**Product**

A V-shaped camera drone with eight rotors and a two-axis camera mount.

**Who needs it and why**

Survey and inspection crews photograph roofs, façades and the undersides of bridges. They travel by car and often work over people's property, so one fault must not bring the aircraft down.

**What it must do**
- Carry 800 g, counting camera and mount together. Our standard camera weighs 415 g, is 112 mm wide and 80 mm high, and has a 1/4-20 UNC tripod thread. Some crews add 200 g of lens.
- Point the camera straight up and straight down, and keep it level while the aircraft leans 25° sideways.
- Keep rotors out of a level picture 80° wide.
- Fly for 12 minutes with the standard camera, using 300 W in hover, from the 11.1 V supply that our chargers suit.
- Stay up and level after losing any one rotor or any one flight computer. It may turn on the spot.
- Work with our ground station: two 2.4 GHz data links and 5.8 GHz video.

**Limits**
- Size over the turning rotors: 900 mm long, 850 mm wide.
- Take-off mass: 2.6 kg with the heaviest lens.
- Landings at 1 m/s; dry weather, up to 35 °C.
- Comes apart for the car by hand, without tools.
- In a tip-over, something cheap that the crew can replace should break first.

**Business**
- 250 aircraft a year.
- Parts and labour: €3,000 each, without camera. Tooling: €20,000 for the whole product.
- Maker: a small precision workshop that assembles by hand. It does not work carbon laminate.

## Design

**What the brief asks of the structure**

I expect 2.1 kg with the standard camera and 2.3 kg with the heavy lens. Each rotor then lifts 2.1 × 9.81 / 8 = 2.6 N in hover. The hardest load is a landing with the camera hanging out in front. If the mount nods at about 11 Hz (an estimate), 1 m/s gives 1 × 2π × 11 = 69 m/s², or 8 g with gravity.

**Design decisions**

1. **The V opens by 15° a side.** The lens stands 157 mm ahead of the rotors' middle, and the front discs begin 44° off its axis, so 88° is free of rotors.
   - At 10° only 70° would be free.
   - At 20° the aircraft would be 875 mm wide.

2. **Rotors of 200 mm, 208 mm apart.** Blade tips pass 7.6 mm from each other. Rotors of 225 mm with the same gaps would save power, but make the aircraft 860 mm wide. Ideal hover power is 120 W, so 300 W allows 40% overall efficiency.

3. **The camera goes ahead of the pod, the battery behind the middle.** A camera slung underneath can't look up past the pod, and needs tall legs. In front, it sees both ways. The battery's centre lies 64.5 mm behind the rotors' middle and offsets part of the camera's weight. One pack of 11.1 V and 6.25 Ah holds 69 Wh. A second 415 g pack would bring the heavy version to 2.7 kg.

4. **The motor controllers live inside the rails.**
   - In the pod, they would need twelve motor wires through each rail's plug. In the rail, four power poles and two bus poles are enough.
   - A 12 mm board in its insulating sleeve needs a 14 mm bore, so the rail is 16 × 1 mm aluminium tube. Bending is only about 3 MPa.
   - A soft pad and an aluminium spreader take the transistors' heat to the tube, which the rotors cool.

5. **The rails lift off a cross of 10 × 1 mm tubes.** Clamps sit midway between two motors, so both motors load them equally. With the heavy lens a front arm carries 4.6 N at its eye, 312 mm beyond the damper's screw. Through that drilled section it sees 1,440 N·mm / 33 mm³ = 44 MPa in hover, but 350 MPa in a 1 m/s landing. 6061-T6 would bend there at about 240 MPa, so the front arms are 7075-T6, which yields at about 480 MPa.

6. **Four nuts are also the feet.** Each clamp has a cone that sits in the arm's eye and takes side loads. A nylon M4 bolt points down through the eye into a knurled acetal nut. The bolt is the intended weak link, and a new one snaps in sideways.

7. **The dampers are captive.** With the heavy lens, the pod, battery and camera weigh about 1.6 kg and centre some 54 mm ahead of the front dampers. The rear pair must therefore hold the pod down, with about 6 N each. Plain bonded rubber posts would be pulled. Here the chassis plate lies between a bushing and a ring on a threaded sleeve, so rubber is only pressed.

8. **Roll turns on a rod through the pod.**
   - A servo that carried the yoke directly would take 1.0 N·m of overhang in its own small bearings. Two ball bearings about 104 mm apart take it instead.
   - The rod is an 8 × 1.5 mm tube. The payload's centre lies about 130 mm ahead of the front bearing: 0.8 × 9.81 × 130 = 1,020 N·mm, which on 41.8 mm³ makes 24 MPa, or 195 MPa at 8 g. A 1 mm wall would reach 244 MPa, with no margin to the yield at 240.
   - The payload hangs about 18 mm below the axis and needs 0.8 × 9.81 × 0.018 × sin 30° = 0.07 N·m. The servo gives 0.36 N·m continuously through 17:34 gears.

9. **Tilt is driven directly.** Ball bearings carry the cradle, so the servo carries no weight. The heavy lens asks 0.2 × 9.81 × 0.05 = 0.10 N·m and the cradle 0.04 N·m, against 0.19 N·m rated. The camera screw sits in a slot for balancing.

10. **Motors drive the propellers directly.** In hover, about 30 W at 7,000 rpm is 0.041 N·m; the heavy lens raises it to 0.045, against 0.057 N·m rated. Each motor plugs into its controller as it is set down, and comes off with four screws.

11. **Three flight controllers share the work.** Each makes its own 5 V and can command both rails alone. Every motor controller has its own fuse.

12. **Tooling money goes where counts are high.** The aircraft takes 2,000 propellers a year, in two hands, which justifies two moulds. Sleeves and heat spreaders need two extrusion dies. Moulds for the 18 different PA12 pieces would exhaust the budget, so these are sintered.

**How the pieces are made**

- *Rails, arms:* tube, 7075-T6 for the front arms and 6061-T6 for the rest, sawn, jig-drilled and anodised.
- *Chassis plate, decks, bulkheads, webs, yoke and cradle plates:* phenolic laminate, routed, since the shop doesn't work carbon. It is lighter than aluminium of equal thickness and doesn't screen the aerials. Tabs locate the pod's plates; all but the top deck are bonded.
- *Hub, arm ends, clamps, motor mounts, pivot housings, brackets:* PA12, laser-sintered and dyed. Bearing seats are reamed afterwards.
- *Hood:* sintered PA12, painted white. Its sides close below the widest line, which a one-piece forming tool can't release.
- *Motor bases, bells, trunnions, roll wheel, rod end:* 7075-T6, turned, with milling, broaching or hobbing where needed. A bell's seats for shaft and magnet ring are cut in one chucking, so they run true to each other.
- *Motor shafts:* stainless steel 420, hardened and ground.
- *Propellers:* PA6-GF30, moulded; the bore is drilled afterwards.
- *Foot nuts, rod nut:* acetal, turned.
- *Roll rod:* 6061-T6 tube, sawn, faced and ground. *Roll pinion:* brass, turned and hobbed.
- *Controller sleeves, heat spreaders:* polycarbonate and 6061-T6 profiles, sawn.
- *Circuit boards:* FR4.
- *Bought:* stators, magnet rings, bearings, servos, radios, plugs, battery and fasteners.

**Cables**

- Each rail's harness enters by a sleeve on its inner side and splits forward and aft.
- The payload lead hangs in a bight, so roll doesn't pull it. A clamped loop serves tilt.
- Data aerials sit at the rear clamps, fed through the hollow arms. The video aerial stands on the right rear arm.
- Each kind of lead has its own pole count on the power board, so leads can't be swapped between supplies.

**Assembly**

1. Build the motors; choose each shaft's shim by gauge.
2. Draw the wired controllers into the rails. Pin and bond mounts and clamps, then set the motors down.
3. Bond the arms into the hub with the four eyes on a jig plate.
4. Build the pod, screw its dampers to the hub, and fit the hood.
5. Set the rails on the cross, tighten four nuts and push in two plugs.
6. Build yoke and cradle. Push the rod through the pod, and fit its nut and plug.
7. Strap in the battery; fit the propellers last, by hand of rotation.

In service, the payload leaves with one hand nut and one plug. A pair of controllers draws out at the rail's end once its motors are off and its contacts are released from the plug.

**Check against the brief**

| Target | Verdict |
|---|---|
| 900 × 850 mm | Met: 803 × 771 mm |
| 2.6 kg | Met by estimate: 2.3 kg; to be weighed |
| 800 g payload | To be weighed: about 600 g as fitted, so the 200 g lens uses up the rest |
| Standard camera | Met: 114 mm opening for its 112 mm, open above, UNC screw |
| Up and down, 25° lean | Met: ±100° tilt, ±30° roll |
| No rotors in an 80° picture | Met: 88° |
| 300 W, 12 minutes | To be tested: 69.4 Wh / 300 W = 13.9 minutes to empty, or 12.5 with a tenth left in the pack |
| One rotor lost | Missed on paper with the heavy lens: with a front rotor out, full throttle leaves no reserve. To be tested with the standard camera |
| One flight computer lost | To be tested; each can fly it alone |
| No single fault brings it down | Missed: the battery, its plug, the power board, the stop switch and each rail's supply are single |
| Ground station | Radios fitted; range to be tested |
| 1 m/s landing | To be drop-tested: pod and camera centre ahead of the middle and put 59% of their load on the front feet. That is 1.6 × 9.81 × 8 × 0.59 / 2 = 37 N each, and 37 × 312 / 33 = 350 MPa in a front arm's drilled section against 480. The rod sees 195 of its 240 MPa; its seat in the yoke, with 2 mm of laminate above and below, has to be worked out |
| 35 °C, dry | To be tested: about 62 °C in the transistors in hover at 35 °C |
| Apart by hand | Met: four nuts, two plugs |
| Cheap part breaks first | Missed on paper: a rear arm bends at 240 × 33 / 161 = 49 N on its eye and a front arm at 480 × 33 / 312 = 51 N, the bolt tears at some 8.8 × 50 = 440 N |
| €3,000 and €20,000 | Not costed, which must be done before release; sintering, stock tube and only two moulds serve them |

**What can still bring it down or bend it**

- With a front rotor out, the aircraft must give up its heading to stay up, and with the heavy lens it may still sink. A plain alternating order of rotation would keep more thrust in trim, but adds no lift once heading is given up. Motors and propellers must give more thrust; how much, and at what current, has to be worked out.
- In a 1 m/s landing a front arm sees 350 of its 480 MPa at its damper's screw, and the 8 g behind that rests on an estimated 11 Hz. Both front feet are taken to touch at once; what one alone would get must be calculated, and a drop test must clear it.
- The battery, its plug, the power board, the stop switch, and each rail's plug, stop transistor, supply wires and bus remain single points of failure. All of these must be doubled, from two half-size packs to the motor controllers, so that with either half shorted the other still powers the flight controllers and all eight rotors, and carries their orders; mass and the minutes left on one pack have to be worked out.
- Full throttle draws about 62 A through a 60 A battery plug, so it is for seconds only. With one rotor lost, the other seven draw at most about 54 A until landing, but the added thrust will raise that. Each plug of the doubled supply must carry full throttle alone.
- In a tip-over the arms bend before the bolt breaks. A cheap part must give way first, yet hold the rail in flight and in a 1 m/s landing; this has to be worked out and tested.

The added thrust, the doubled supply and the cheap part that gives way first are not in the model that follows yet. These three, the rod's seat, the costing and the tests in the table hold up its release.

**Trade-offs I accept**

- The heavy lens leaves almost no reserve at 12 minutes.
- The soft dampers let the camera sag about 2 mm and nod near 11 Hz.

design.py (build123d, millimetres) builds the pieces and their assembly, and ends with product, the parts list, where each made piece names the folder of its shop programs. Its other words: bodies: what moves as one, the first standing still; joins: how the copies of a body hold; joints: a tree, each at 0 in the pose drawn; holds_by: the pair that keeps a setting, or hand, or load; couples: gears, screws, belts and cables; cables: drawn only; order: each copy with the way it comes from, and how far; show: about six seconds of the product at work; yearly: how many are made in a year; spec: the ratings, loads, sizes and flows of such a product; drives: what moves each axis; tools: tool points with their payload; balances: it walks, flies, swims or balances. Part 1 of 4:

FILE: design.py
"""X is forward, y left, z up."""
import functools
import math

from build123d import *


# ---- Rotor pattern
PITCH = 208  # from motor to motor
REAR_TRACK = 248  # between the rear motors
VEE = 15  # each rail against the centre line
RIGHT, LEFT = -1, 1
SIDES = (RIGHT, LEFT)
STATIONS = [k * PITCH for k in (1.5, 0.5, -0.5, -1.5)]  # motors 1 to 4 along a rail
SPIN = (1, -1, -1, 1)  # left rail, 1 is anticlockwise from above; the right rail turns the other way
BLADE_ANGLES = {RIGHT: (48, 103, 87, 63), LEFT: (-48, 61, -39, 58)}

# ---- Rails
RAIL_D, RAIL_WALL, RAIL_L, RAIL_Z = 16, 1, 656, 37
BOND, CLOSE_BOND = 0.4, 0.2  # on the diameter of a bonded seat, and of one that sets a rotor's axis
PIN_D, PIN_L, PIN_RIDGES, PIN_TIP, PIN_HEAD = 2, 3, 2.15, 0.6, (3.5, 1.2)  # round-headed grooved pins, ISO 8746, driven into the tubes' walls
PIN_SEAT, PIN_SPOT = 2.1, 3.8  # their hole in the piece that they locate, and the spot face that stops the head
RAIL_PIN_R, ARM_PIN_R = 9.8, 6.2  # of that face from the tube's axis; in a rail the tip leaves the controllers their way out
MOUNT_PIN_AT, CLAMP_PIN_DIP, END_PIN_AT = 6.5, 45, 23
PHASE_HOLE, PHASE_AT, PHASE_WALL = 7.2, 9.5, 1.2  # for the plug under each motor
PHASE_PLUG_D, PHASE_SEAT, PHASE_STEM, PHASE_NOSE, PHASE_SOCKET = 6.8, 6, 2.5, (5, 4), (7, 5)
MOUNT_TURNS = (0, 0, 0, 180)  # each controller lies behind its motor, the last one ahead of it
INLET_D, INLET_AT = 11, -65  # the harness enters on the inner side
GUARD_L, GUARD_BORE, GUARD_D, GUARD_TIP_D, GUARD_NOSE = 56, 8, 12, 11, (9.6, 6)
MARKER_AT, MARKER_L, MARKER_WALL = 230, 50, 0.3
END_PLUG_HEAD, END_PLUG_DEEP = 2.5, 9
DRIVER_L, DRIVER_W, DRIVER_T, DRIVER_AT = 58, 12, 1, 34  # motor controller
VOLTS, DRIVER_AMPS = 11.1, 9
SLEEVE_D, SLEEVE_BORE, SLEEVE_L, SLEEVE_RIB, SLEEVE_AT = 13.6, 12.4, 56, 0.8, -8
SLEEVE_SLOT = 10.2  # along its top, for the heat spreader
THERMAL_PAD, SPREADER_AT = (14, 9.6, 2.5), 13.5  # over a controller's transistors, and its place on the board
MOUNT_RING_D, MOUNT_RING_T, MOUNT_RINGS = 20, 2, 21
MOUNT_TOP, MOUNT_T, CLIP_HOLE, PEG_H = 11, 2, 7, 1.5
CLAMP_AT = PITCH  # midway between two motors
CLAMP_RING_D, CLAMP_RING_T, CLAMP_RINGS, SADDLE_EDGE = 21, 2.5, 16, 3.5
CLAMP_SPIGOT = (12, 10.5, 2.5)  # root, tip and height of the cone that sits in the arm's eye
BOLT_SEAT, BOLT_FLATS = 11, 7  # the head's seat below the rail's axis, and its flats (M4, ISO 4017)
BOLT_THROAT = (3.8, 1.6, 1.5)  # width, length and height of the narrow place that keeps a bolt in while the rail is off

# ---- Cross
ARM_D, ARM_WALL, ARM_Z = 10, 1, 21
FRONT_ARM_L, REAR_ARM_L = 338, 187
EYE_D, EYE_T, EYE_FLAT, EYE_NECK, EYE_SLEEVE = 16, 9, 11, 16, 14  # sintered nylon needs a sleeve that stands proud of the arm
SOCKET_D, SOCKET_L, SOCKET_FLOOR, COLLAR_D, COLLAR_L = 13, 70, 7.5, 14.5, 4
DAMPER_AT, DAMPER_SLEEVE, DAMPER_NECK, DAMPER_WASHER = 50, (5, 10), 7, (3.2, 9, 0.8)  # a threaded sleeve, the rubber's neck round it, and washers ISO 7093
DAMPER_BUSH, DAMPER_RING, DAMPER_GAP = (10, 5.7), (9, 2.9), 5  # diameter and free height of the rubber under and over the chassis plate, and the lower one's fitted height
PAD_UP, PAD_DOWN, SPOKE_W = 7, 7.5, 11
COAX_HOLE, COAX_AT = 4, 61
BUSH_BORE, BUSH_HEAD, BUSH_L = 2, (6, 0.8), 3  # lines that hole
AERIAL_D, AERIAL_L, AERIAL_RISE = 6.3, 88, 8  # base as SMA
AERIAL_CUFF, AERIAL_HINGE = (8.2, 28), (3, 9)  # diameter and length of the stick's thick end, and of the knuckle's rivet
AERIAL_FORK, AERIAL_SEAT, AERIAL_GRIP, AERIAL_STEM = 14, 22, 6, 11
VIDEO_AERIAL_AT, VIDEO_AERIAL_SEAT, VIDEO_AERIAL_STEM, VIDEO_AERIAL_WAY = 86, 6.5, 8, 198
FOOT_D, FOOT_H, FOOT_NECK_D = 15, 12, 8.5
LOCK_RING, ROD_LOCK = (3.5, 1), (5.4, 5)  # an O-ring that brakes each hand nut, and the diameter and depth of its recess in the rod's nut
FOOT_LOCK, FOOT_LIP = (5.5, 1.5), (4.7, 0.8)  # diameter and height of its groove in a foot, and of the lip that keeps it in

# ---- Motor, from the underside of its base
BASE_T, BASE_HUB_D, BASE_EAR_D, BASE_FILLET = 4, 11.5, 6.4, 1.7
BASE_HOLES = [(sx * 6.5, sy * 11) for sx in (1, -1) for sy in (1, -1)]
TUBE_D, TUBE_H, TUBE_BORE = 10, 15.5, 6.8
MOTOR_BEARING, MOTOR_SEAT = (3, 8, 4), 8.02  # 693 ZZ; the lower one is set in retaining compound, and the upper one slides on the wave washer
BALL_SHARE = 0.3  # a bearing's ball, of its outside diameter less its bore
WAVE_WASHER, WAVE_HIGH, WAVE_WASHER_FREE = (6.4, 7.8, 0.1), 0.2, 0.45  # bore, outside and sheet; its fitted height, and its free one, from which it can go flat without a set
SHIM = (3, 6, 0.5)  # DIN 988; picked in steps of 0.1, so that the bell can be pushed down 0.1 before the wave washer is flat
STATOR_D, STATOR_Z, STATOR_H, STATOR_TEETH, TOOTH_W, COIL_END = 22, 7, 7, 12, 1.6, 1.7
BELL_D, CAN_BORE, CAN_Z, CAN_TOP, POLES, MAGNET_T, AIR_GAP = 28, 26, 6, 18, 14, 1.5, 0.3
BELL_FLOOR, BELL_CONE, BELL_HUB_D, BELL_TOP = 16.5, 22, 12, 23
VENTS, VENT_D, VENT_R = 6, 6.4, 9.2
SPIGOT_D, SPIGOT_TOP, STUD_Z, STUD_TOP = 5, 27, 28.6, 35.5
SHAFT_D, SHAFT_ENDS, SHAFT_COLLAR_D, SHAFT_SEAT, SEAT_TOP, GRUB_Z = 3, (-2.3, 22.5), 4.6, 2.98, 23.2, 20.2
CLIP_T, CLIP_GROOVE_D, CLIP_GROOVE_W = 0.6, 2.3, 0.7  # DIN 6799 2.3

# ---- Propeller, 200 mm: radius, leading edge, trailing edge, pitch angle, thickness
HUB_D, HUB_H, BLADE_Z = 13, 6, 3
BLADE = [(0, 4.5, -4.5, 0, 3.6), (10, 5.5, -5, 13, 3.4), (20, 6.5, -7.5, 22, 2.8), (30, 8, -10, 24, 2.4), (40, 9, -11.5, 21, 2.2), (50, 9.3, -12.5, 18, 2.1),
         (60, 9.5, -12.5, 16, 2), (70, 9.3, -12, 14, 1.9), (80, 8.5, -11, 12, 1.8), (90, 7, -9, 11, 1.7), (100, 4.5, -6.5, 9, 1.5)]  # the tips are thick enough to fill
CAMBER, TAIL_TAPER, AEROFOIL_FROM = 0.045, 0.85, 20  # share of the chord; how far the section thins toward the trailing edge; radius at which the root has become an aerofoil
TAIL_LAND = 0.6  # the trailing edge is as thin as the mould fills

# ---- Pod
HOOD_R, HOOD_Z, HOOD_WALL = 48, 77.5, 1
CHEEKS = [(4, 48, 48), (16, 45.5, 49.5), (28, 41, 52), (40, 36.5, 55), (52, 31.5, 58)]  # x, half width, half height
HOOD_SIDE = [(2, 130), (3, 115), (7, 100), (17, 80), (22, 66), (40, 65), (48, 55), (43, 44), (0, 43), (-42, 47), (-70, 53), (-72, 88), (-98, 88), (-100, 68),
             (-106, 72), (-114, 91), (-125, 105), (-143, 112), (-148, 118), (-148, 130)]
WINDOW = [(-105, -19), (-105, 19), (-126, 11), (-126, -11)]
HOOD_SCREWS, HOOD_SCREW_DIP = (-67, -37, -7), 14
HOOD_SLIT_AT, HOOD_SLIT, HOOD_SLIT_RISE = (12, 91), (6, 1.2), 45  # in the front edge, on both sides
PLATE_T, BULKHEAD_T, CHASSIS_T, RELIEF_D, TAB_PLAY = 1.5, 2, 2.5, 1.8, 0.2
FRONT_X, REAR_X = -2, -106  # rear faces of the bulkheads
DECK_Z, DECK_W, TOP_Z, TOP_W, TOP_TAIL = 70.5, 91, 107, 60, -131
FRONT_TABS, REAR_TABS, DECK_TABS, TAB_W, TONGUE_W, TONGUE_H = 16, 33, 38, 6, 20, 4
BATTERY = (125, 56, 28)
CHASSIS_NOSE, CHASSIS_Y, EAR_Y, EAR_TIP, EAR_ROOT = (5, 30), 34, 41.5, 6, 12  # half widths of the chassis plate and of its ears; half lengths of an ear
CHASSIS_WINDOWS, CHASSIS_WINDOW = (-39, -67), (46, 20)  # between the dampers' rows
CHASSIS_TAIL, STRAP_Z, STRAP_W, STRAP_T, STRAP_Y, LEAD_Z = -124, 46, 12, 1, 32.5, 58
BAY_PLAY, BAY_SWELL, FOAM, FOAM_X = 0.8, 4.5, (48, 24, 9), -76  # free at each side of the battery and above it; the pad that holds it down
WEB_TABS, WEB_TAB_Z, WEB_WINDOWS, WEB_WINDOW, WEB_WINDOW_Z, WEB_NOTCH = (-97, -69, -35), 61, (-28, 0, 28), (21, 14), 56, (6.5, 2)  # no slot weakens a front ear's root
POWER_X, POWER_BOARD, POWER_HOLES = -81.5, (43, 76, 1.6), (35, 42)
POWER_PORTS = {"pilot 1": (17.5, 0), "pilot 2": (17.5, -9), "pilot 3": (17.5, 9), "transmitter": (11.5, -4.5), "roll servo": (11, -19), "payload": (11, 15.5),
               "stop": (-10, 24)}  # on the board
PILOT_X, PILOT_BOARD, PILOT_HOLES = -34, (36, 36, 1), 30.5  # flight controllers
LOW_SPACER, HIGH_SPACER = 3, 5
POSTS, POST_FLATS, POST_THREAD = [(-56, -28), (-56, 28)], 5, 8
COAX_X, COAX_Y = -72, 41.5  # where the aerials' cables pass the deck
RADIO_XS, TRANSMITTER_X, RECEIVER_X, COMPASS_X, MODULE_HOLES = (-89, -63), -18, -118, -41, 18
RADIO, CABLE_SLOTS = (24, 31, 6), (-69, 20, 52)  # size of a radio; x, y and length of the top deck's slots
SWITCH_AT, SWITCH_PANEL, SWITCH_SCREWS = (-129, 26, 100), 2, [(-125, 16.3), (-115, 16.3)]  # the stop switch
SWITCH_CASE, SWITCH_BUSH, SWITCH_LEVER, SWITCH_THROW, SWITCH_TAGS = (13.2, 7.9, 9.7), (6, 9), 10.5, 25, (-4.7, 0)  # miniature toggle, bush M6 x 0.75
PAYLOAD_SOCKET_AT, PAYLOAD_BUSH, PAYLOAD_NOSE, PAYLOAD_BOOT = (28, 80), (7, 9), (5, 5), (7, 12)  # y and z on the front bulkhead; bush M7 x 0.5
PLUG_X, PLUG_W, PLUG_OUT, PLUG_LIP, BOOT_L, BOOT_LEAN = -85, 24, 12, (28, 3, 2), 34, 20
PLUG_POLES, PLUG_PIN_D = (8, 4, -4, -8), 1.8  # plus and minus of each branch; the two bus poles lie between them
SOCKET_H, SOCKET_LONG, RAIL_SOCKET_Y, BATTERY_SOCKET_X, PLUG_NOSE = 8, 18, 48, -113, 6

# ---- Camera mount
ROLL_Z, PIVOT_X = 100, 118
TILT_AHEAD, TILT_BELOW, BALANCE = 10, 9, (13, -3)  # the tilt axis from the middle of the pivot covers, and in the cradle, where it is plumb over the mass centre
ROLL, TILT = -16, 29
ROLL_RANGE, TILT_RANGE = 30, 100
ROD_D, ROD_WALL, ROD_L, ROD_SEAT = 8, 1.5, 132, 15
SLIP, END_PLAY, ROD_PLAY = 0.04, 0.4, 0.5  # of rod and trunnions in their bearings; end play of the cradle and of the rod
MOUNT_BEARING, FLANGE_D, FLANGE_T, SHOULDER_D = (8, 12, 3.5), 13.6, 0.8, 9.4  # MF128 ZZ
ROD_CONE, ROD_STUD, ROD_SPIGOT, ROD_RELIEF = 30, 13, 12, (3.8, 2)
ROD_NUT_L, ROD_KNOB_D, ROD_KNOB_L = 34, 16, 8
MODULE, WHEEL_TEETH, PINION_TEETH, GEAR_X, GEAR_FACE, BACKLASH = 0.8, 34, 17, 6.5, 4, 0.08
WHEEL_SCREWS, WHEEL_BOSS_D, WHEEL_BOSS_H, WHEEL_COUNTERBORE = 8.5, 25, 4.5, 5.2
MARK_R, MARK_D = 4.5, 1.2  # index hole of the pinion
STOP_R, STOP_D, STOP_SEAT, ROLL_PIN_L, TILT_PIN_L = 9.5, 3, 2.98, 12, 10  # hardened dowels, ISO 8734
SERVO_CASE, SERVO_AXIS, SERVO_EAR_Z, SERVO_EAR_T, SERVO_HOLES = (23.5, 8, 17), 5.5, 6, 1.2, (-8, 20.5)
SERVO_PLAY = (0.2, 0.1)  # of the roll servo's case in its window, along and across; the second holds the gears' centre distance
SPLINE_D, SPLINE_ROOT, SPLINE_TEETH, SPLINE_H, SPLINE_GAP, SPLINE_PLAY = 4, 3.5, 15, 3.3, 0.5, 0.04  # micro servo spline 15T
YOKE_LINE = [(105, -88.5), (70, -88.5), (31.5, -53), (31.5, 53), (70, 88.5), (105, 88.5)]
YOKE_W, YOKE_H, YOKE_BOSS_W, YOKE_EDGE, YOKE_VENT = 15, 12, 24, 1.5, (3, 12)
DUCT_W, DUCT_DEEP, LID_W, LID_T, YOKE_INLET = 7, 9.5, 10, 1, (6.8, 16)
DUCT_SWELL, DUCT_SWELL_R = 1.5, 10  # the duct's wall swells behind the rod's seat, and covers the drill's point
PIVOT_Y, PIVOT_W, COVER_WALL = 76, 30, 1.1
PIVOT_SIDE = [(-24, 5), (-21, 15), (-6, 18), (13, 18), (24, 15.5), (27, 6)]  # upper half
PIVOT_SCREWS, PIVOT_TOP_SCREW = (10.5, -1.7), (-2, 12)  # heights of the two on the outer face; x and depth of the one on top
PIVOT_FRONT_SCREWS, PIVOT_RIB = (3.5, 25), 21  # on the left cover: height either way and depth; x of the rib that they bite into
PIVOT_LOCKS = [(-17.5, -2.3), (-17.5, 2.3)]  # screws into the yoke
PIVOT_WALL, PIVOT_BOSS_D, PIVOT_BOSS_H, PIVOT_SERVO_Z, PIVOT_SEAT, STOP_GROOVE = 2, 27, 3.5, 4, 12.03, 2.7
TILT_SERVO_WAY, PAYLOAD_SCREWS = 187, [(-7.5, 9.2), (7, -11)]
LOOP_D, LOOP_GRIP, OUTLET = 5, 0.4, (17, 6.3, 13.5)  # the camera's cable, and how much its clamp squeezes it; x, depth and inner end of that clamp
TRUNNION_D, TRUNNION_T = 25, 4.5
CRADLE_Y, CRADLE_T, CRADLE_TOP, CAMERA_Z, WING_R = 70, 2, 17, -46, 7
CAMERA_PLATE_T, REBATE_PLAY = 4, 0.2
CHEEK_FOOT = [(26, -53), (25, -59), (15, -59), (14, -53)]
RIGHT_CHEEK = [(-14, 17), (28, 17), (51, -19), (51, -53), *CHEEK_FOOT, (-14, -53)]
LEFT_CHEEK = [(-14, 17), (24, 17), (27, -5), *CHEEK_FOOT[1:], (-14, -53)]
BAR_W, BAR_SCREWS, BAR_TOP_SCREWS = 5.5, [(-3, -50.5), (20, -55)], (3, 11)
BLOCK_X, BLOCK_HOLES, BLOCK_H = {RIGHT: 14, LEFT: 6}, 3, 6
CAMERA_SEAM = (19, 0.4)  # under its top plate: height and width
CAMERA_BACK, CAMERA_FRONT, CAMERA_SIDES, CAMERA_TOP, LENS_AT, LENS_D, LENS_X = -8, 26, (-61, 51), 23, (4, -19), 40, 42
TRIPOD_X, TRIPOD_TRAVEL, LONG_LENS_X = 9, 5, 60  # the screw, its travel either way, and the mass centre of a longer lens
VIDEO_AT, VIDEO_BODY, VIDEO_HOLES, VIDEO_SCREWS = (49, -42, -23), (13, 19), 7, [(46, -20), (46, -27)]
VIDEO_PLATE_T = 3
SENSOR_AT, SENSOR, SENSOR_HOLES = (-24, -44), (16, 14, 9), 9
CAMERA_PLUG_AT, CAMERA_PLUG, CAMERA_PORT = (32, -36), (10, 12, 9), (5, 7, 3)  # y and z on the camera's front, size of the plug and of its nose

# ---- Holes for screws
M2_FREE, M25_FREE, M3_CLOSE, M3_FREE, M4_FREE, TAPPING_FREE, TAPPING_PILOT, TAPPING_DEEP = 2.2, 2.7, 3.1, 3.3, 4.3, 2.4, 1.7, 6.2
M25_MEDIUM = 2.9  # ISO 273 medium, for the motor's screws in the sintered mount


def sin(degrees):
    return math.sin(math.radians(degrees))


def cos(degrees):
    return math.cos(math.radians(degrees))


# ---- What follows from the sizes
RAIL = {side: Pos(0, side * (REAR_TRACK / 2 + 1.5 * PITCH * sin(VEE)), RAIL_Z) * Rot(0, 0, side * VEE) for side in SIDES}
FRONT_EYE, REAR_EYE = (RAIL[LEFT] * Pos(CLAMP_AT, 0)).position, (RAIL[RIGHT] * Pos(-CLAMP_AT, 0)).position
ARM_ANGLE = math.degrees(math.atan2(FRONT_EYE.Y - REAR_EYE.Y, FRONT_EYE.X - REAR_EYE.X))
FRONT_REACH, REAR_REACH = FRONT_EYE.Y / sin(ARM_ANGLE), -REAR_EYE.Y / sin(ARM_ANGLE)
CROSS_X = FRONT_EYE.X - FRONT_REACH * cos(ARM_ANGLE)
ARM_ANGLES = [side * angle for angle in (ARM_ANGLE, 180 - ARM_ANGLE) for side in SIDES]
AERIAL_ANGLE = 90 - VEE - ARM_ANGLE  # square to the rail
DAMPERS = [(CROSS_X + DAMPER_AT * cos(a), DAMPER_AT * sin(a)) for a in ARM_ANGLES]
DAMPER_FOOT = ARM_Z + PAD_UP + DAMPER_WASHER[2]
DAMPER_TOP = DAMPER_FOOT + DAMPER_SLEEVE[1]
CHASSIS_Z = DAMPER_FOOT + DAMPER_GAP
FLOOR_Z = CHASSIS_Z + CHASSIS_T
POST_L = TOP_Z - DECK_Z - PLATE_T
BOARD_Z = DECK_Z + PLATE_T + LOW_SPACER
SOCKET_Z = BOARD_Z + POWER_BOARD[2] + SOCKET_H / 2
POWER_SCREWS = [(POWER_X + sx * POWER_HOLES[0] / 2, sy * POWER_HOLES[1] / 2) for sx in (1, -1) for sy in (1, -1)]
BATTERY_PINS = [(BATTERY_SOCKET_X + SOCKET_LONG - 3 - POWER_X, pole * 3.6, 3.2) for pole in (1, -1)]  # x, y and diameter of plus and minus; XT60
RAIL_PINS = {side: [(PLUG_X - POWER_X + side * pole, side * (RAIL_SOCKET_Y - SOCKET_LONG + 3.5), PLUG_PIN_D) for pole in PLUG_POLES] for side in SIDES}
SUPPLY_PAD, PHASE_PAD = 2.5 - DRIVER_L / 2, DRIVER_AT - PHASE_AT
SPREADER_Z = DRIVER_T / 2 + THERMAL_PAD[2]
SUPPLY_HOLES = [(SUPPLY_PAD, pole * 3.1, 2) for pole in (1, -1)]
PILOT_SCREWS = [(PILOT_X + sx * PILOT_HOLES / 2, sy * PILOT_HOLES / 2) for sx in (1, -1) for sy in (1, -1)]
PILOT_ZS = [BOARD_Z + k * (PILOT_BOARD[2] + HIGH_SPACER) for k in range(3)]
MODULE_SCREWS = [(x, side * MODULE_HOLES / 2) for x in (*RADIO_XS, TRANSMITTER_X, RECEIVER_X) for side in SIDES]
COMPASS_SCREWS = [(COMPASS_X, side * MODULE_HOLES / 2) for side in SIDES]
DECK_BACK = REAR_X + BULKHEAD_T
DECK_MIDDLE = (FRONT_X + DECK_BACK) / 2
BAY_TOP, BAY_SIDE = FLOOR_Z + BATTERY[2] + BAY_SWELL, BATTERY[1] / 2 + BAY_PLAY
WEB_Y = BAY_SIDE + PLATE_T / 2
WEB_SLOTS = [(x, side * WEB_Y) for x in WEB_TABS for side in SIDES]
LEG_Y = REAR_TABS + TAB_W / 2 + 1.5  # outer edge of the rear bulkhead's legs
BRACKET_ANCHOR = (SWITCH_SCREWS[0][1], TOP_Z - TAPPING_DEEP / 2)  # y and z of the switch bracket's screw in the rear bulkhead
PINION_Z = ROLL_Z - MODULE * (WHEEL_TEETH + PINION_TEETH) / 2
BASE_D = 2 * math.hypot(*BASE_HOLES[0]) + BASE_EAR_D
PEG_Y = (BASE_EAR_D / 2 + BASE_FILLET) * math.hypot(*BASE_HOLES[0]) / BASE_HOLES[0][0]  # centre of the fillet between two ears
UPPER_SEAT = TUBE_H - MOTOR_BEARING[2] - WAVE_HIGH
CLIP_Z = -SHIM[2] - CLIP_T
EYE_SOCKET = CLAMP_SPIGOT[2] + CLOSE_BOND
FOOT_TOP = ARM_Z - EYE_T / 2 + EYE_SOCKET
FOOT_GROOVE = FOOT_TOP - FOOT_LIP[1] - FOOT_LOCK[1]
CLAMP_DROP = RAIL_Z - ARM_Z - EYE_T / 2
BEARING_FACE = FRONT_X + BULKHEAD_T + FLANGE_T
YOKE_BACK = YOKE_LINE[2][0] - YOKE_W / 2
ROD_BACK = GEAR_X + GEAR_FACE + ROD_SEAT - ROD_L
ROD_NUT_FACE = REAR_X - FLANGE_T - ROD_PLAY
ROD_COLLAR, ROD_COLLAR_R = ROD_BACK - ROD_NUT_FACE, ROD_D / 2 - 0.1
ROD_SHOULDER = ROD_COLLAR + (ROD_COLLAR_R - 2.5) * cos(ROD_CONE) / sin(ROD_CONE)
TILT_SERVO_HOLES = [(TILT_AHEAD + x * cos(TILT_SERVO_WAY), x * sin(TILT_SERVO_WAY) - TILT_BELOW) for x in SERVO_HOLES]
INLET_SLANT = RAIL_D / 2 * sin(VEE)  # of the harness, where it meets the rail's wall
TRUNNION_HOLES = [(STOP_R * cos(a), STOP_R * sin(a)) for a in (60, 180, 300)]
JOURNAL_Z = PIVOT_Y - CRADLE_Y - FLANGE_T - END_PLAY / 2
TILT_PIN_TIP = PIVOT_Y - CRADLE_Y + STOP_GROOVE - END_PLAY
TRUNNION_TOP = PIVOT_Y - CRADLE_Y + PIVOT_SERVO_Z - SPLINE_GAP
SPLINE_SEAT = SPLINE_H - SPLINE_GAP
PIVOT_EAR_Z = PIVOT_SERVO_Z + SERVO_EAR_Z - SERVO_EAR_T
CHEEK_Y = CRADLE_Y - CRADLE_T
BAR_Y = CHEEK_Y - BAR_W / 2
REBATE_Y = CHEEK_Y - BAR_W - REBATE_PLAY
UP, DOWN = (Align.CENTER, Align.CENTER, Align.MIN), (Align.CENTER, Align.CENTER, Align.MAX)
CUT = Mode.SUBTRACT


# ================================================================ Sketches that several pieces use
def outline(points, radius=0, plane=Plane.XY):
    """A closed outline through the points, with its corners rounded."""
    area = sum(a[0] * b[1] - b[0] * a[1] for a, b in zip(points, points[1:] + points[:1]))
    with BuildSketch(plane) as sketch:
        Polygon(*(points if area > 0 else points[::-1]), align=None)
        if radius:
            fillet(sketch.vertices(), radius)
    return sketch.sketch


def both_halves(points):
    """An outline that is symmetric about its first axis."""
    return points + [(u, -v) for u, v in reversed(points)]


def half_section(points):
    """Radius and height of a round piece, to revolve about z."""
    return outline(points, plane=Plane.XZ)


def tabs(y, z, way, length, width=TAB_W):
    """A pair of tabs, or one in the middle, on a plate's edge at height z, with the cutter's reliefs at their roots."""
    with Locations(*{(side * y, z + way * length / 2) for side in SIDES}):
        Rectangle(width, length)
    with Locations(*{(side * y + edge * (width + RELIEF_D) / 2, z) for side in SIDES for edge in SIDES}):
        Circle(RELIEF_D / 2, mode=CUT)


def tab_slots(places, thickness, rotation=0, width=TAB_W):
    """Slots that take such tabs."""
    with Locations(*places):
        SlotCenterToCenter(width, thickness + TAB_PLAY, rotation, mode=CUT)


def holes(places, d):
    with Locations(*places):
        Circle(d / 2, mode=CUT)


def spur_teeth(teeth):
    """Involute teeth of 20 degrees; one points along x."""
    pitch = MODULE * teeth / 2
    base, tip, root = pitch * cos(20), pitch + MODULE, pitch - 1.25 * MODULE
    involute = lambda r: math.degrees(math.sqrt((r / base) ** 2 - 1) - math.acos(base / r))
    half = lambda r: 90 / teeth - math.degrees(BACKLASH / 2 / pitch) + involute(pitch) - involute(max(r, base))
    spot = lambda r, angle: (r * cos(angle), r * sin(angle))
    radii = [root + (tip - root) * k / 5 for k in range(6)]
    with BuildSketch() as sketch:
        with BuildLine():
            for middle in (360 * k / teeth for k in range(teeth)):
                Spline(*[spot(r, middle - half(r)) for r in radii])
                ThreePointArc(*[spot(tip, middle + k * half(tip)) for k in (-1, 0, 1)])
                Spline(*[spot(r, middle + half(r)) for r in reversed(radii)])
                ThreePointArc(spot(root, middle + half(root)), spot(root, middle + 180 / teeth), spot(root, middle + 360 / teeth - half(root)))
        make_face()
    return sketch.sketch


def serration(play=0):
    """The corners of the servo's spline, or of a socket for it; a tooth points along x."""
    corners = [(0.12, SPLINE_D), (0.42, SPLINE_ROOT), (0.58, SPLINE_ROOT), (0.88, SPLINE_D)]
    spot = lambda angle, d: ((d + play) / 2 * cos(angle), (d + play) / 2 * sin(angle))
    return [spot(360 * (k + share) / SPLINE_TEETH, d) for k in range(SPLINE_TEETH) for share, d in corners]


# ================================================================ Rails
def rail_holes(side):
    """Mouth, way in and diameter of each hole in a rail: for the motors' plugs, the pins of mounts and clamps, and the harness."""
    r = RAIL_D / 2
    upright = [((s + x * cos(turn), 0, r), (0, 0, -1), d) for s, turn in zip(STATIONS, MOUNT_TURNS) for x, d in ((-PHASE_AT, PHASE_HOLE), (MOUNT_PIN_AT, PIN_D))]
    y, z = side * cos(CLAMP_PIN_DIP), -sin(CLAMP_PIN_DIP)
    slanted = [((way * CLAMP_AT, r * y, r * z), (0, -y, -z), PIN_D) for way in (1, -1)]
    return upright + slanted + [((INLET_AT - INLET_SLANT, -side * r, 0), (0, side, 0), INLET_D)]


def drilled_tube(d, wall, start, length, drillings):
    """A tube along x; each drilling is mouth, way in, diameter and, if it goes past the middle, depth."""
    with BuildPart() as tube:
        with BuildSketch(Plane.YZ.offset(start)):
            Circle(d / 2)
            Circle(d / 2 - wall, mode=CUT)
        extrude(amount=length)
        for mouth, way, size, *depth in drillings:
            with Locations(Plane(mouth, z_dir=way)):
                Cylinder(size / 2, depth[0] if depth else d / 2, align=UP, mode=CUT)
    return tube.part


def make_right_rail():
    return drilled_tube(RAIL_D, RAIL_WALL, -RAIL_L / 2, RAIL_L, rail_holes(RIGHT))


def make_left_rail():
    return drilled_tube(RAIL_D, RAIL_WALL, -RAIL_L / 2, RAIL_L, rail_holes(LEFT))


def make_motor_mount():
    """Two rings on the rail and a table for the motor. A headed pin sets it on the rail, and two pegs set the motor on it; the holes pass the shaft's clip and the plug."""
    bore = (RAIL_D + CLOSE_BOND) / 2
    with BuildPart() as mount:
        with BuildSketch(*[Plane.YZ.offset(side * MOUNT_RINGS / 2) for side in SIDES]):
            Circle(MOUNT_RING_D / 2)
            Polygon((-MOUNT_RING_D / 2, 0), (MOUNT_RING_D / 2, 0), (7, MOUNT_TOP), (-7, MOUNT_TOP), align=None)
        extrude(amount=MOUNT_RING_T / 2, both=True)
        with BuildSketch(Plane.XY.offset(MOUNT_TOP)):
            RectangleRounded(MOUNT_RINGS + MOUNT_RING_T, 2 * BASE_HOLES[0][1] + BASE_EAR_D, 5)
            holes(BASE_HOLES, M25_MEDIUM)
        extrude(amount=-MOUNT_T)
        with Locations((-PHASE_AT, 0, MOUNT_TOP)):
            Cylinder(PHASE_HOLE / 2 + PHASE_WALL, RAIL_D / 2, align=DOWN)
        with Locations((MOUNT_RINGS / 4, 0, MOUNT_TOP)):
            Box(MOUNT_RINGS / 2, 3 * PIN_D, RAIL_D / 2, align=DOWN)
        with Locations(*[(0, side * PEG_Y, MOUNT_TOP) for side in SIDES]):
            Cylinder(BASE_FILLET - CLOSE_BOND / 2, PEG_H, align=UP)
        chamfer(mount.edges().group_by(Axis.Z)[-1], 0.4)
        Cylinder(bore, 2 * MOUNT_RINGS, rotation=(0, 90, 0), mode=CUT)
        with Locations(*[Plane((side * (MOUNT_RINGS + MOUNT_RING_T) / 2, 0, 0), z_dir=(side, 0, 0)) for side in SIDES]):
            Cone(bore, bore + 0.3, 0.3, align=DOWN, mode=CUT)
        for x, d in ((0, CLIP_HOLE), (-PHASE_AT, PHASE_HOLE), (MOUNT_PIN_AT, PIN_SEAT)):
            with Locations((x, 0)):
                Cylinder(d / 2, MOUNT_TOP, align=UP, mode=CUT)
        with Locations((MOUNT_PIN_AT, 0, RAIL_PIN_R)):
            Cylinder(PIN_SPOT / 2, MOUNT_T, align=UP, mode=CUT)
    return mount.part


CLAMP_PIN = Plane((0, 0, 0), x_dir=(1, 0, 0), z_dir=(0, -cos(CLAMP_PIN_DIP), -sin(CLAMP_PIN_DIP))).offset(RAIL_PIN_R)


def make_rail_clamp():
    """Two rings on the rail and a saddle that holds the head of the shear bolt. A new bolt snaps in from the inner side; the eye round the cone then shuts that way."""
    bore = (RAIL_D + CLOSE_BOND) / 2
    (root, tip, high), (throat, throat_long, throat_high) = CLAMP_SPIGOT, BOLT_THROAT
    with BuildPart() as clamp:
        with BuildSketch(*[Plane.YZ.offset(side * CLAMP_RINGS / 2) for side in SIDES]):
            Circle(CLAMP_RING_D / 2)
        extrude(amount=CLAMP_RING_T / 2, both=True)
        with BuildSketch(Plane.YZ):
            Circle(CLAMP_RING_D / 2)
            with Locations((0, -SADDLE_EDGE)):
                Rectangle(CLAMP_RING_D, CLAMP_RING_D, align=(Align.CENTER, Align.MIN), mode=CUT)
        extrude(amount=CLAMP_RINGS / 2, both=True)
        with Locations((0, 0, -CLAMP_DROP)):
            Cylinder(EYE_D / 2, CLAMP_DROP / 2, align=UP)
            Cone(tip / 2, root / 2, high, align=DOWN)
        Cylinder(bore, 2 * CLAMP_RINGS, rotation=(0, 90, 0), mode=CUT)
        chamfer([e for e in clamp.edges().filter_by(GeomType.CIRCLE) if abs(e.radius - bore) < 0.01 and abs(e.center().X) > CLAMP_RINGS / 2], 0.4)
        with BuildSketch():
            RegularPolygon((BOLT_FLATS + BOND) / 2, 6, major_radius=False, rotation=90)
            Rectangle(BOLT_FLATS + BOND, CLAMP_RING_D, align=(Align.CENTER, Align.MIN))
        extrude(amount=-BOLT_SEAT, mode=CUT)
        with Locations((0, BOLT_FLATS / 2 + 1)):
            Box(BOLT_FLATS + BOND, CLAMP_RING_D, CLAMP_DROP, align=(Align.CENTER, Align.MIN, Align.MAX), mode=CUT)
        Cylinder(M4_FREE / 2, CLAMP_DROP + high, align=DOWN, mode=CUT)
        Box(M4_FREE, CLAMP_RING_D, CLAMP_DROP + high - throat_high, align=(Align.CENTER, Align.MIN, Align.MAX), mode=CUT)
        gate = [(throat / 2, 0), (throat / 2, throat_long), (M4_FREE / 2, 2 * throat_long), (M4_FREE / 2, root)]
        extrude(outline(gate + [(-x, y) for x, y in reversed(gate)]), amount=-CLAMP_DROP - high, mode=CUT)
        with Locations(CLAMP_PIN):
            Cylinder(PIN_SEAT / 2, PIN_L, align=DOWN, mode=CUT)
            Cylinder(PIN_SPOT / 2, 2 * PIN_L, align=UP, mode=CUT)
    return clamp.part


def make_harness_guard():
    """Leads the harness into the rail, square to the aircraft's centre line; its spigot lines the hole like a grommet."""
    along = Plane((0, 0, 0), z_dir=(-sin(VEE), cos(VEE), 0))
    with BuildPart() as guard:
        with Locations(along):
            Cone(GUARD_D / 2 + 0.3, GUARD_TIP_D / 2, GUARD_L - GUARD_NOSE[1], align=UP)
            Cylinder(GUARD_NOSE[0] / 2, GUARD_L, align=UP)
            Cylinder(GUARD_D / 2 + 1, RAIL_D / 2 + 3, align=UP)
        Cylinder(RAIL_D / 2 + 0.05, 2 * RAIL_D, rotation=(0, 90, 0), mode=CUT)
        with Locations(Plane((-INLET_SLANT, 0, 0), z_dir=(0, 1, 0))):
            Cylinder((INLET_D - BOND) / 2, RAIL_D / 2 + 1, align=UP)
        Cylinder(RAIL_D / 2 - RAIL_WALL, 2 * RAIL_D, rotation=(0, 90, 0), mode=CUT)
        with Locations(along):
            Cylinder(GUARD_BORE / 2, GUARD_L, align=UP, mode=CUT)
    return guard.part


def sleeve_section():
    with BuildSketch() as sketch:
        Circle(SLEEVE_D / 2)
        Circle(SLEEVE_BORE / 2, mode=CUT)
        with GridLocations(DRIVER_W - 0.3, DRIVER_T + 0.2 + SLEEVE_RIB, 2, 2):
            Rectangle(1.2, SLEEVE_RIB)
        Rectangle(SLEEVE_SLOT, SLEEVE_D, align=(Align.CENTER, Align.MIN), mode=CUT)
    return sketch.sketch


def make_controller_sleeve():
    """Insulates a motor controller from the rail and holds it by its edges"""
    with BuildPart() as sleeve:
        extrude(Plane.YZ * sleeve_section(), amount=SLEEVE_L / 2, both=True)
    return sleeve.part


def spreader_section():
    with BuildSketch() as sketch:
        Circle(SLEEVE_D / 2)
        with Locations((0, SPREADER_Z)):
            Rectangle(THERMAL_PAD[1], SLEEVE_D, align=(Align.CENTER, Align.MIN), mode=Mode.INTERSECT)
    return sketch.sketch


def make_heat_spreader():
    """Flat on the thermal pad and round against the rail's bore: it takes a controller's heat to the rail, which the propeller cools"""
    with BuildPart() as spreader:
        extrude(Plane.YZ * spreader_section(), amount=THERMAL_PAD[0] / 2, both=True)
    return spreader.part


def bare_board(size, screws=(), pins=()):
    with BuildPart() as board:
        with BuildSketch():
            RectangleRounded(size[0], size[1], 1)
            for x, y, d in [*[(x, y, M2_FREE) for x, y in screws], *pins]:
                holes([(x, y)], d)
        extrude(amount=size[2])
    return board.part


def make_motor_controller():
    return bare_board((DRIVER_L, DRIVER_W, DRIVER_T), pins=SUPPLY_HOLES)


# ================================================================ Cross
def arm_holes(reach, length, duct=False):
    """The damper's bolt goes right through and the end's pin through one wall; a rear arm also takes in an aerial's cable."""
    start = reach - EYE_NECK - length
    from_above = lambda x, *sizes: ((x - start, 0, ARM_D / 2), (0, 0, -1), *sizes)
    return [from_above(DAMPER_AT, M3_CLOSE, ARM_D), from_above(reach - END_PIN_AT, PIN_D)] + [from_above(COAX_AT, COAX_HOLE)] * duct


def make_front_arm():
    return drilled_tube(ARM_D, ARM_WALL, 0, FRONT_ARM_L, arm_holes(FRONT_REACH, FRONT_ARM_L))


def make_rear_arm():
    return drilled_tube(ARM_D, ARM_WALL, 0, REAR_ARM_L, arm_holes(REAR_REACH, REAR_ARM_L, True))


def make_cross_hub():
    """Four sockets, deepened to spokes between the dampers, where the arms' bending is greatest."""
    with BuildPart() as hub:
        with BuildSketch(Plane.XY.offset(-PAD_DOWN)):
            Circle(SPOKE_W)
            for angle in ARM_ANGLES:
                with Locations((DAMPER_AT / 2 * cos(angle), DAMPER_AT / 2 * sin(angle))):
                    SlotCenterToCenter(DAMPER_AT, SPOKE_W, angle)
        extrude(amount=PAD_UP + PAD_DOWN)
        for angle in ARM_ANGLES:
            along = Plane((0, 0, 0), z_dir=(cos(angle), sin(angle), 0))
            with Locations(along):
                Cylinder(SOCKET_D / 2, SOCKET_L, align=UP)
            with Locations(along.offset(SOCKET_L)):
                Cylinder(COLLAR_D / 2, COLLAR_L, align=DOWN)
            with Locations((DAMPER_AT * cos(angle), DAMPER_AT * sin(angle), -PAD_DOWN)):
                Cylinder(M3_FREE / 2, PAD_UP + PAD_DOWN, align=UP, mode=CUT)
        for angle in ARM_ANGLES:
            along = Plane((0, 0, 0), z_dir=(cos(angle), sin(angle), 0))
            with Locations(along.offset(SOCKET_L)):
                CounterSinkHole((ARM_D + BOND) / 2, (ARM_D + BOND) / 2 + 0.5, SOCKET_L - SOCKET_FLOOR, 90)
            if abs(angle) > 90:
                with Locations((COAX_AT * cos(angle), COAX_AT * sin(angle))):
                    Cylinder(COAX_HOLE / 2, SOCKET_D, align=UP, mode=CUT)
    return hub.part


def arm_end(aerial):
    """A sleeve over the arm and a flat eye, alike on both faces: the upper socket takes the clamp's cone, the lower one the nut. The pin's lower hole vents the glue."""
    root, tip, _ = (size + CLOSE_BOND for size in CLAMP_SPIGOT)
    fork = Plane((-AERIAL_FORK, 0, 0), z_dir=(cos(AERIAL_ANGLE), sin(AERIAL_ANGLE), 0))
    faces = [Plane((0, 0, side * EYE_T / 2), z_dir=(0, 0, side)) for side in SIDES]
    with BuildPart() as end:
        with Locations(Plane.YZ):
            Cylinder(SOCKET_D / 2, EYE_NECK + EYE_SLEEVE, align=DOWN)
        Cylinder(EYE_D / 2, EYE_T)
        with Locations(Plane((-EYE_NECK - EYE_SLEEVE, 0, 0), z_dir=(-1, 0, 0))):
            CounterSinkHole((ARM_D + CLOSE_BOND) / 2, (ARM_D + CLOSE_BOND) / 2 + 0.4, EYE_SLEEVE, 90)
        if aerial:
            with Locations(fork.offset(6)):
                Cylinder(AERIAL_D / 2 + 1.2, AERIAL_SEAT + AERIAL_GRIP - 6, align=UP)
            with Locations(fork.offset(AERIAL_SEAT)):
                Cylinder((AERIAL_D + BOND) / 2, AERIAL_GRIP, align=UP, mode=CUT)
            with Locations(fork.offset(-1)):
                Cylinder(1.3, AERIAL_SEAT + 1, align=UP, mode=CUT)
            with Locations(Plane.YZ.offset(1 - AERIAL_FORK)):
                Cylinder(1.8, EYE_SLEEVE, align=DOWN, mode=CUT)
        with Locations(*faces):
            Cone(EYE_FLAT, EYE_NECK, EYE_T / 3, align=UP, mode=CUT)
            Cone(tip / 2, root / 2, EYE_SOCKET, align=DOWN, mode=CUT)
        Cylinder(M4_FREE / 2, EYE_T, mode=CUT)
        chamfer([e for e in end.edges().filter_by(GeomType.CIRCLE) if abs(e.radius - M4_FREE / 2) < 0.01], 0.4)
        with Locations(*[Plane((-END_PIN_AT, 0, side * ARM_PIN_R), z_dir=(0, 0, side)) for side in SIDES]):
            Cylinder(PIN_SEAT / 2, PIN_L, align=DOWN, mode=CUT)
            Cylinder(PIN_SPOT / 2, PIN_L, align=UP, mode=CUT)
    return end.part


def make_front_arm_end():
    return arm_end(False)


def make_rear_arm_end():
    return arm_end(True)


def make_aerial_holder():
    """A ring on the right rear arm with a cup for the video aerial; its cable comes in through the notch."""
    with BuildPart() as holder:
        Cylinder(ARM_D / 2 + 1.8, 9, rotation=(0, 90, 0))
        Cylinder(AERIAL_D / 2 + 1.2, VIDEO_AERIAL_SEAT + 3.5, align=UP)
        Cylinder((ARM_D + BOND) / 2, 9, rotation=(0, 90, 0), mode=CUT)
        with Locations((0, 0, VIDEO_AERIAL_SEAT)):
            Cylinder((AERIAL_D + BOND) / 2, 4, align=UP, mode=CUT)
        with Locations((-4, 0, VIDEO_AERIAL_SEAT + 1)):
            Box(4, 2, 4, align=UP, mode=CUT)
    return holder.part


FOOT_SHAPE = [(FOOT_D / 2 - 2.5, 0), (FOOT_D / 2, 4), (FOOT_D / 2, FOOT_H - 1), (FOOT_D / 2 - 1, FOOT_H), (FOOT_NECK_D / 2, FOOT_H), (FOOT_NECK_D / 2, FOOT_TOP)]


def make_foot_nut():
    """Knurled nut, M4, on which the aircraft stands; an O-ring, captive in a groove in its neck, grips the bolt."""
    with BuildPart() as nut:
        revolve(half_section([(2, 0), *FOOT_SHAPE, (2, FOOT_TOP)]), Axis.Z)
        with Locations((0, 0, FOOT_GROOVE)):
            Cylinder(FOOT_LIP[0] / 2, FOOT_TOP - FOOT_GROOVE, align=UP, mode=CUT)
            Cylinder(FOOT_LOCK[0] / 2, FOOT_LOCK[1], align=UP, mode=CUT)
    return nut.part


# ================================================================ Motors and propellers
BASE_SHAPE = [(BASE_D / 2, 0), (BASE_D / 2, BASE_T), (BASE_HUB_D / 2, BASE_T), (BASE_HUB_D / 2, STATOR_Z), (TUBE_D / 2, STATOR_Z), (TUBE_D / 2, TUBE_H - 0.3), (TUBE_D / 2 - 0.3, TUBE_H)]


def base_cross():
    with BuildSketch() as sketch:
        Circle(BASE_HUB_D / 2 + 0.3)
        for x, y in BASE_HOLES[:2]:
            SlotCenterPoint((0, 0), (x, y), BASE_EAR_D)
        with Locations((-PHASE_AT / 2, 0)):
            SlotCenterToCenter(PHASE_AT, PHASE_SEAT + 2 * PHASE_WALL)
        fillet([v for v in sketch.vertices() if math.hypot(v.X, v.Y) < BASE_HUB_D * 0.7], BASE_FILLET)
    return sketch.sketch

def make_motor_base():
    """A cross with four M2.5 holes and a seat for the plug, and the tube that carries the stator outside and both bearings inside."""
    with BuildPart() as base:
        extrude(base_cross(), amount=BASE_T)
        revolve(half_section([(0, BASE_T), *BASE_SHAPE[2:], (0, TUBE_H)]), Axis.Z)
        Cylinder(TUBE_BORE / 2, TUBE_H, align=UP, mode=CUT)
        Cylinder(MOTOR_SEAT / 2, MOTOR_BEARING[2], align=UP, mode=CUT)
        with Locations((0, 0, UPPER_SEAT)):
            Cylinder(MOTOR_SEAT / 2, TUBE_H - UPPER_SEAT, align=UP, mode=CUT)
        with Locations(*BASE_HOLES):
            Cylinder(2.5 / 2, BASE_T, align=UP, mode=CUT)
        with Locations((-PHASE_AT, 0)):
            Cylinder(PHASE_SEAT / 2, BASE_T, align=UP, mode=CUT)
    return base.part


BELL_UNDERSIDE = [(CAN_BORE / 2 - 0.3, BELL_FLOOR), (CAN_BORE / 2, BELL_FLOOR + 0.3), (CAN_BORE / 2, CAN_TOP), (BELL_D / 2, CAN_TOP), (BELL_D / 2, CAN_TOP + 0.8)]
BELL_UPPER_SIDE = [(BELL_D / 2, CAN_TOP + 0.8), (BELL_HUB_D / 2, BELL_CONE), (BELL_HUB_D / 2, BELL_TOP), (SPIGOT_D / 2, BELL_TOP), (SPIGOT_D / 2, SPIGOT_TOP),
                   (2, SPIGOT_TOP), (2, STUD_TOP - 0.5), (1.5, STUD_TOP)]
VENT_PLACES = [(VENT_R * cos(360 * k / VENTS), VENT_R * sin(360 * k / VENTS)) for k in range(VENTS)]


def make_motor_bell():
    """The rotor's cap, with a 5 mm spigot and an M4 stud for the propeller."""
    with BuildPart() as bell:
        revolve(half_section([(0, SEAT_TOP + 0.8), (SHAFT_SEAT / 2, SEAT_TOP), (SHAFT_SEAT / 2, BELL_FLOOR + 0.3), (SHAFT_SEAT / 2 + 0.3, BELL_FLOOR), *BELL_UNDERSIDE, *BELL_UPPER_SIDE[1:], (0, STUD_TOP)]), Axis.Z)
        with BuildSketch(Plane.XY.offset(SPIGOT_TOP)):  # relief of the thread
            Circle(SPIGOT_D / 2)
            Circle(1.5, mode=CUT)
        extrude(amount=STUD_Z - SPIGOT_TOP, mode=CUT)
        with Locations(*VENT_PLACES):
            Cylinder(VENT_D / 2, BELL_TOP + 1, align=UP, mode=CUT)
        with Locations(Plane((0, 0, GRUB_Z), z_dir=(1, 0, 0))):
            Cylinder(1, VENT_R, align=UP, mode=CUT)  # M2 grub screw
    return bell.part


def make_motor_shaft():
    """The bell is pressed home on its collar, whose other face stands on the upper bearing; the clip's groove is cut from that face."""
    low, high = SHAFT_ENDS
    r = SHAFT_D / 2
    with BuildPart() as shaft:
        revolve(half_section([(0, low), (r - 0.3, low), (r, low + 0.3), (r, high - 0.3), (r - 0.3, high), (0, high)]), Axis.Z)
        with Locations((0, 0, TUBE_H)):
            Cylinder(SHAFT_COLLAR_D / 2, BELL_FLOOR - TUBE_H, align=UP)
        with BuildSketch(Plane.XY.offset(CLIP_Z)):
            Circle(r)
            Circle(CLIP_GROOVE_D / 2, mode=CUT)
        extrude(amount=CLIP_GROOVE_W, mode=CUT)
    return shaft.part


def make_stator():
    with BuildPart() as stator:
        with BuildSketch(Plane.XY.offset(STATOR_Z)):
            Circle(STATOR_D / 2)
            Circle(STATOR_D / 2 - 0.7, mode=CUT)
            with PolarLocations(STATOR_D / 2, STATOR_TEETH, 180 / STATOR_TEETH):
                Rectangle(3, 1.2, mode=CUT)
            with PolarLocations(STATOR_D / 2 - 3, STATOR_TEETH):
                Rectangle(5, TOOTH_W)
            Circle(TUBE_D / 2 + 1.2)
            Circle(TUBE_D / 2 + 0.02, mode=CUT)
        extrude(amount=STATOR_H)
    return stator.part


def make_winding():
    """Twelve coils and the ring of wires that joins them."""
    with BuildPart() as winding:
        for k in range(STATOR_TEETH):
            way = Vector(cos(360 * k / STATOR_TEETH), sin(360 * k / STATOR_TEETH), 0)
            with BuildSketch(Plane(way * 6.6 + Vector(0, 0, STATOR_Z + STATOR_H / 2), x_dir=(0, 0, 1), z_dir=way)):
                SlotOverall(STATOR_H + 2 * COIL_END, 2 * TOOTH_W + 0.2)
                Rectangle(STATOR_H, TOOTH_W, mode=CUT)
            extrude(amount=3.4)
        with BuildSketch(Plane.XY.offset(STATOR_Z - COIL_END - 0.3)):
            Circle(8.4)
            Circle(7, mode=CUT)
        extrude(amount=1)
    return winding.part


def make_magnet_ring():
    with BuildPart() as ring:
        with BuildSketch(Plane.XY.offset(CAN_Z)):
            Circle(BELL_D / 2)
            Circle(CAN_BORE / 2 + 0.02, mode=CUT)
        extrude(amount=CAN_TOP - CAN_Z)
        with PolarLocations(STATOR_D / 2 + AIR_GAP, POLES), Locations((0, 0, STATOR_Z - 0.5)):
            Box(MAGNET_T + 0.3, 4, STATOR_H + 1, align=(Align.MIN, Align.CENTER, Align.MIN))
    return ring.part


def blade_sections(spin):
    """Upper and lower edge of each section from tip to tip: a cambered aerofoil with a round nose and a thin tail, where the mould parts in a slight crease."""
    rows = [(-r, -trail, -lead, -angle, thick) for r, lead, trail, angle, thick in BLADE[:0:-1]] + BLADE
    turns, land, sections = range(0, 181, 15), TAIL_LAND / 2, []
    for x, high, low, angle, thick in rows:
        share = max(-1, min(1, x / AEROFOIL_FROM))
        drop = [sin(turn) * (1 + TAIL_TAPER * share * cos(turn)) for turn in turns]
        edges = []
        for face in (1, -1):
            points = []
            for turn, depth in zip(turns, drop):
                y = (high + low) / 2 + (high - low) / 2 * cos(turn)
                inside = max(0, min(high - y, y - low, land))
                half = math.sqrt(inside * (2 * land - inside)) * (2 - share * cos(turn)) / 3 + (thick - land) / 2 * depth / max(drop)
                camber = CAMBER * (high - low) * sin(turn) ** 2 * abs(share)
                points.append(Vector(x, spin * y, BLADE_Z + y * sin(angle) / cos(angle) + camber + face * half))
            ends = [(0, -spin * land / 4, 1.3 * (b - a).Z) for a, b in (points[:2], points[-2:])]
            edges.append(Edge.make_spline(points, ends, parameters=list(range(len(points))), scale=False))
        sections.append(edges)
    return sections


def propeller(spin):
    with BuildPart() as prop:
        loft([Face(Wire(edges)) for edges in blade_sections(spin)])
        Cylinder(HUB_D / 2, HUB_H, align=UP)
        Cylinder(SPIGOT_D / 2 + 0.05, HUB_H, align=UP, mode=CUT)
    return prop.part


def make_anticlockwise_propeller():
    return propeller(1)


def make_clockwise_propeller():
    return propeller(-1)


# ================================================================ Pod
def make_chassis_plate():
    """The floor of the battery bay, with an ear for each damper; it is left whole across the dampers' rows."""
    half, front, rear = BATTERY[1] / 2, DAMPERS[0][0], DAMPERS[2][0]
    edge = [CHASSIS_NOSE, (front + EAR_ROOT, CHASSIS_Y), (front + EAR_TIP, EAR_Y), (front - EAR_TIP, EAR_Y), (front - EAR_ROOT, CHASSIS_Y), (rear + EAR_ROOT, CHASSIS_Y),
            (rear + EAR_TIP, EAR_Y), (REAR_X - 2.5, EAR_Y), (REAR_X - 2.5, half), (CHASSIS_TAIL, half)]
    with BuildPart() as plate:
        with BuildSketch():
            add(outline(both_halves(edge), 3))
            holes(DAMPERS, DAMPER_NECK)
            tab_slots([(x + BULKHEAD_T / 2, side * y) for x, y in ((FRONT_X, FRONT_TABS), (REAR_X, REAR_TABS)) for side in SIDES], BULKHEAD_T, 90)
            tab_slots(WEB_SLOTS, PLATE_T)
            with Locations(*[(x, 0) for x in CHASSIS_WINDOWS]):
                SlotOverall(*CHASSIS_WINDOW, 90, mode=CUT)
        extrude(amount=CHASSIS_T)
    return plate.part


def make_side_web():
    """A wall of the battery bay. Its tabs tie chassis plate, deck and bulkheads into a box, which takes the camera's overhang to the dampers; the notch clears a post's screw"""
    length = FRONT_X - DECK_BACK
    with BuildPart() as web:
        with BuildSketch():
            with Locations((0, FLOOR_Z)):
                Rectangle(length, DECK_Z - FLOOR_Z, align=(Align.CENTER, Align.MIN))
            with Locations(*[(x - DECK_MIDDLE, 0) for x in WEB_TABS]):
                tabs(0, FLOOR_Z, -1, CHASSIS_T)
                tabs(0, DECK_Z, 1, PLATE_T)
            with Locations(Pos(0, WEB_TAB_Z) * Rot(0, 0, 90)):
                for way in (1, -1):
                    tabs(0, way * length / 2, way, BULKHEAD_T)
            with Locations(*[(x, WEB_WINDOW_Z) for x in WEB_WINDOWS]):
                RectangleRounded(*WEB_WINDOW, 5, mode=CUT)
            with Locations((POSTS[0][0] - DECK_MIDDLE, DECK_Z)):
                RectangleRounded(WEB_NOTCH[0], 2 * WEB_NOTCH[1], RELIEF_D / 2, mode=CUT)
        extrude(amount=PLATE_T)
    return web.part


def bulkhead_blank():
    """The hood's inside between the chassis plate and the top deck; y across, z up."""
    with Locations((0, HOOD_Z)):
        Circle(HOOD_R - HOOD_WALL - 0.2)
    with Locations((0, FLOOR_Z)):
        Rectangle(2 * HOOD_R, TOP_Z - FLOOR_Z, align=(Align.CENTER, Align.MIN), mode=Mode.INTERSECT)


def bulkhead_fittings():
    holes([(0, ROLL_Z)], MOUNT_BEARING[1] + 0.05)
    tab_slots([(side * DECK_TABS, DECK_Z + PLATE_T / 2) for side in SIDES], PLATE_T)


def make_front_bulkhead():
    """Stops the battery and carries the front roll bearing, the roll servo and the payload's socket; its spoke props the hood.

    The servo's case fits its window, which is finished with the bearing's bore and so sets the gears' centre distance."""
    length, width, _ = SERVO_CASE
    with BuildPart() as bulkhead:
        with BuildSketch():
            bulkhead_blank()
            with Locations((0, FLOOR_Z)):
                Rectangle(2 * (BAY_SIDE + PLATE_T), DECK_Z - FLOOR_Z, align=(Align.CENTER, Align.MIN))
            tabs(FRONT_TABS, FLOOR_Z, -1, CHASSIS_T)
            tab_slots([(side * WEB_Y, WEB_TAB_Z) for side in SIDES], PLATE_T, 90)
            with Locations((0, TOP_Z - 1)):
                Rectangle(TAB_W, HOOD_Z + HOOD_R - HOOD_WALL - 0.3 - TOP_Z + 1, align=(Align.CENTER, Align.MIN))
            holes([(side * (TAB_W + RELIEF_D) / 2, TOP_Z + 0.2) for side in SIDES], RELIEF_D)
            for side in SIDES:
                add(outline([(side * y, z) for y, z in ((14, 88), (39, 88), (31, 103), (14, 103))], 2), mode=CUT)
                add(outline([(side * y, z) for y, z in ((4, 46), (23, 46), (23, 64), (4, 64))], 3), mode=CUT)
            with Locations((SERVO_AXIS - length / 2, PINION_Z)):
                RectangleRounded(length + SERVO_PLAY[0], width + SERVO_PLAY[1], 0.9, mode=CUT)
            holes([(-y, PINION_Z) for y in SERVO_HOLES], M2_FREE)
            holes([PAYLOAD_SOCKET_AT], PAYLOAD_BUSH[0] + 0.1)
            with Locations((0, ROLL_Z)):  # the roll stop
                SlotArc(Edge.make_circle(STOP_R, start_angle=270 - ROLL_RANGE, end_angle=270 + ROLL_RANGE), STOP_D + 0.5, mode=CUT)
            bulkhead_fittings()
        extrude(amount=BULKHEAD_T)
    return bulkhead.part


def make_rear_bulkhead():
    """An arch over the battery with the rear roll bearing and the switch bracket; its legs anchor the strap, and are notched for the webs"""
    with BuildPart() as bulkhead:
        with BuildSketch():
            bulkhead_blank()
            with Locations((0, FLOOR_Z)):
                Rectangle(2 * LEG_Y, DECK_Z - FLOOR_Z, align=(Align.CENTER, Align.MIN))
            with Locations((0, BAY_TOP)):
                RectangleRounded(2 * BAY_SIDE, 40, 0.9, align=(Align.CENTER, Align.MAX), mode=CUT)
            with Locations((0, WEB_TAB_Z)):
                Rectangle(2 * WEB_Y + PLATE_T + TAB_PLAY, TAB_W + TAB_PLAY, mode=CUT)
            holes([(side * (WEB_Y + (PLATE_T + TAB_PLAY) / 2), WEB_TAB_Z + way * (TAB_W + TAB_PLAY - RELIEF_D) / 2) for side in SIDES for way in (1, -1)], RELIEF_D)
            with Locations(*[(side * STRAP_Y, STRAP_Z) for side in SIDES]):
                SlotCenterToCenter(STRAP_W, 2 * STRAP_T, 90, mode=CUT)
            with Locations(*[(side * (LEG_Y + 5), STRAP_Z + STRAP_W / 2 + 1) for side in SIDES]):
                RectangleRounded(10, 20, 0.9, align=(Align.CENTER, Align.MAX), mode=CUT)
            with Locations(*[(side * REAR_TABS, FLOOR_Z) for side in SIDES]):
                Rectangle(TAB_W, CHASSIS_T, align=(Align.CENTER, Align.MAX))
            holes([(side * REAR_TABS + edge * (TAB_W + RELIEF_D) / 2, FLOOR_Z) for side in SIDES for edge in SIDES], RELIEF_D)
            tabs(0, TOP_Z, 1, TONGUE_H, TONGUE_W)  # backs the bearing, which the camera levers upward
            with Locations((0, SOCKET_Z + 1)):
                RectangleRounded(24, 15, 2, mode=CUT)
            for side in SIDES:
                add(outline([(side * y, z) for y, z in ((17, 77), (41, 77), (39, 90), (31, 102), (17, 102))], 3), mode=CUT)
            holes([BRACKET_ANCHOR], TAPPING_FREE)
            bulkhead_fittings()
        extrude(amount=BULKHEAD_T)
    return bulkhead.part
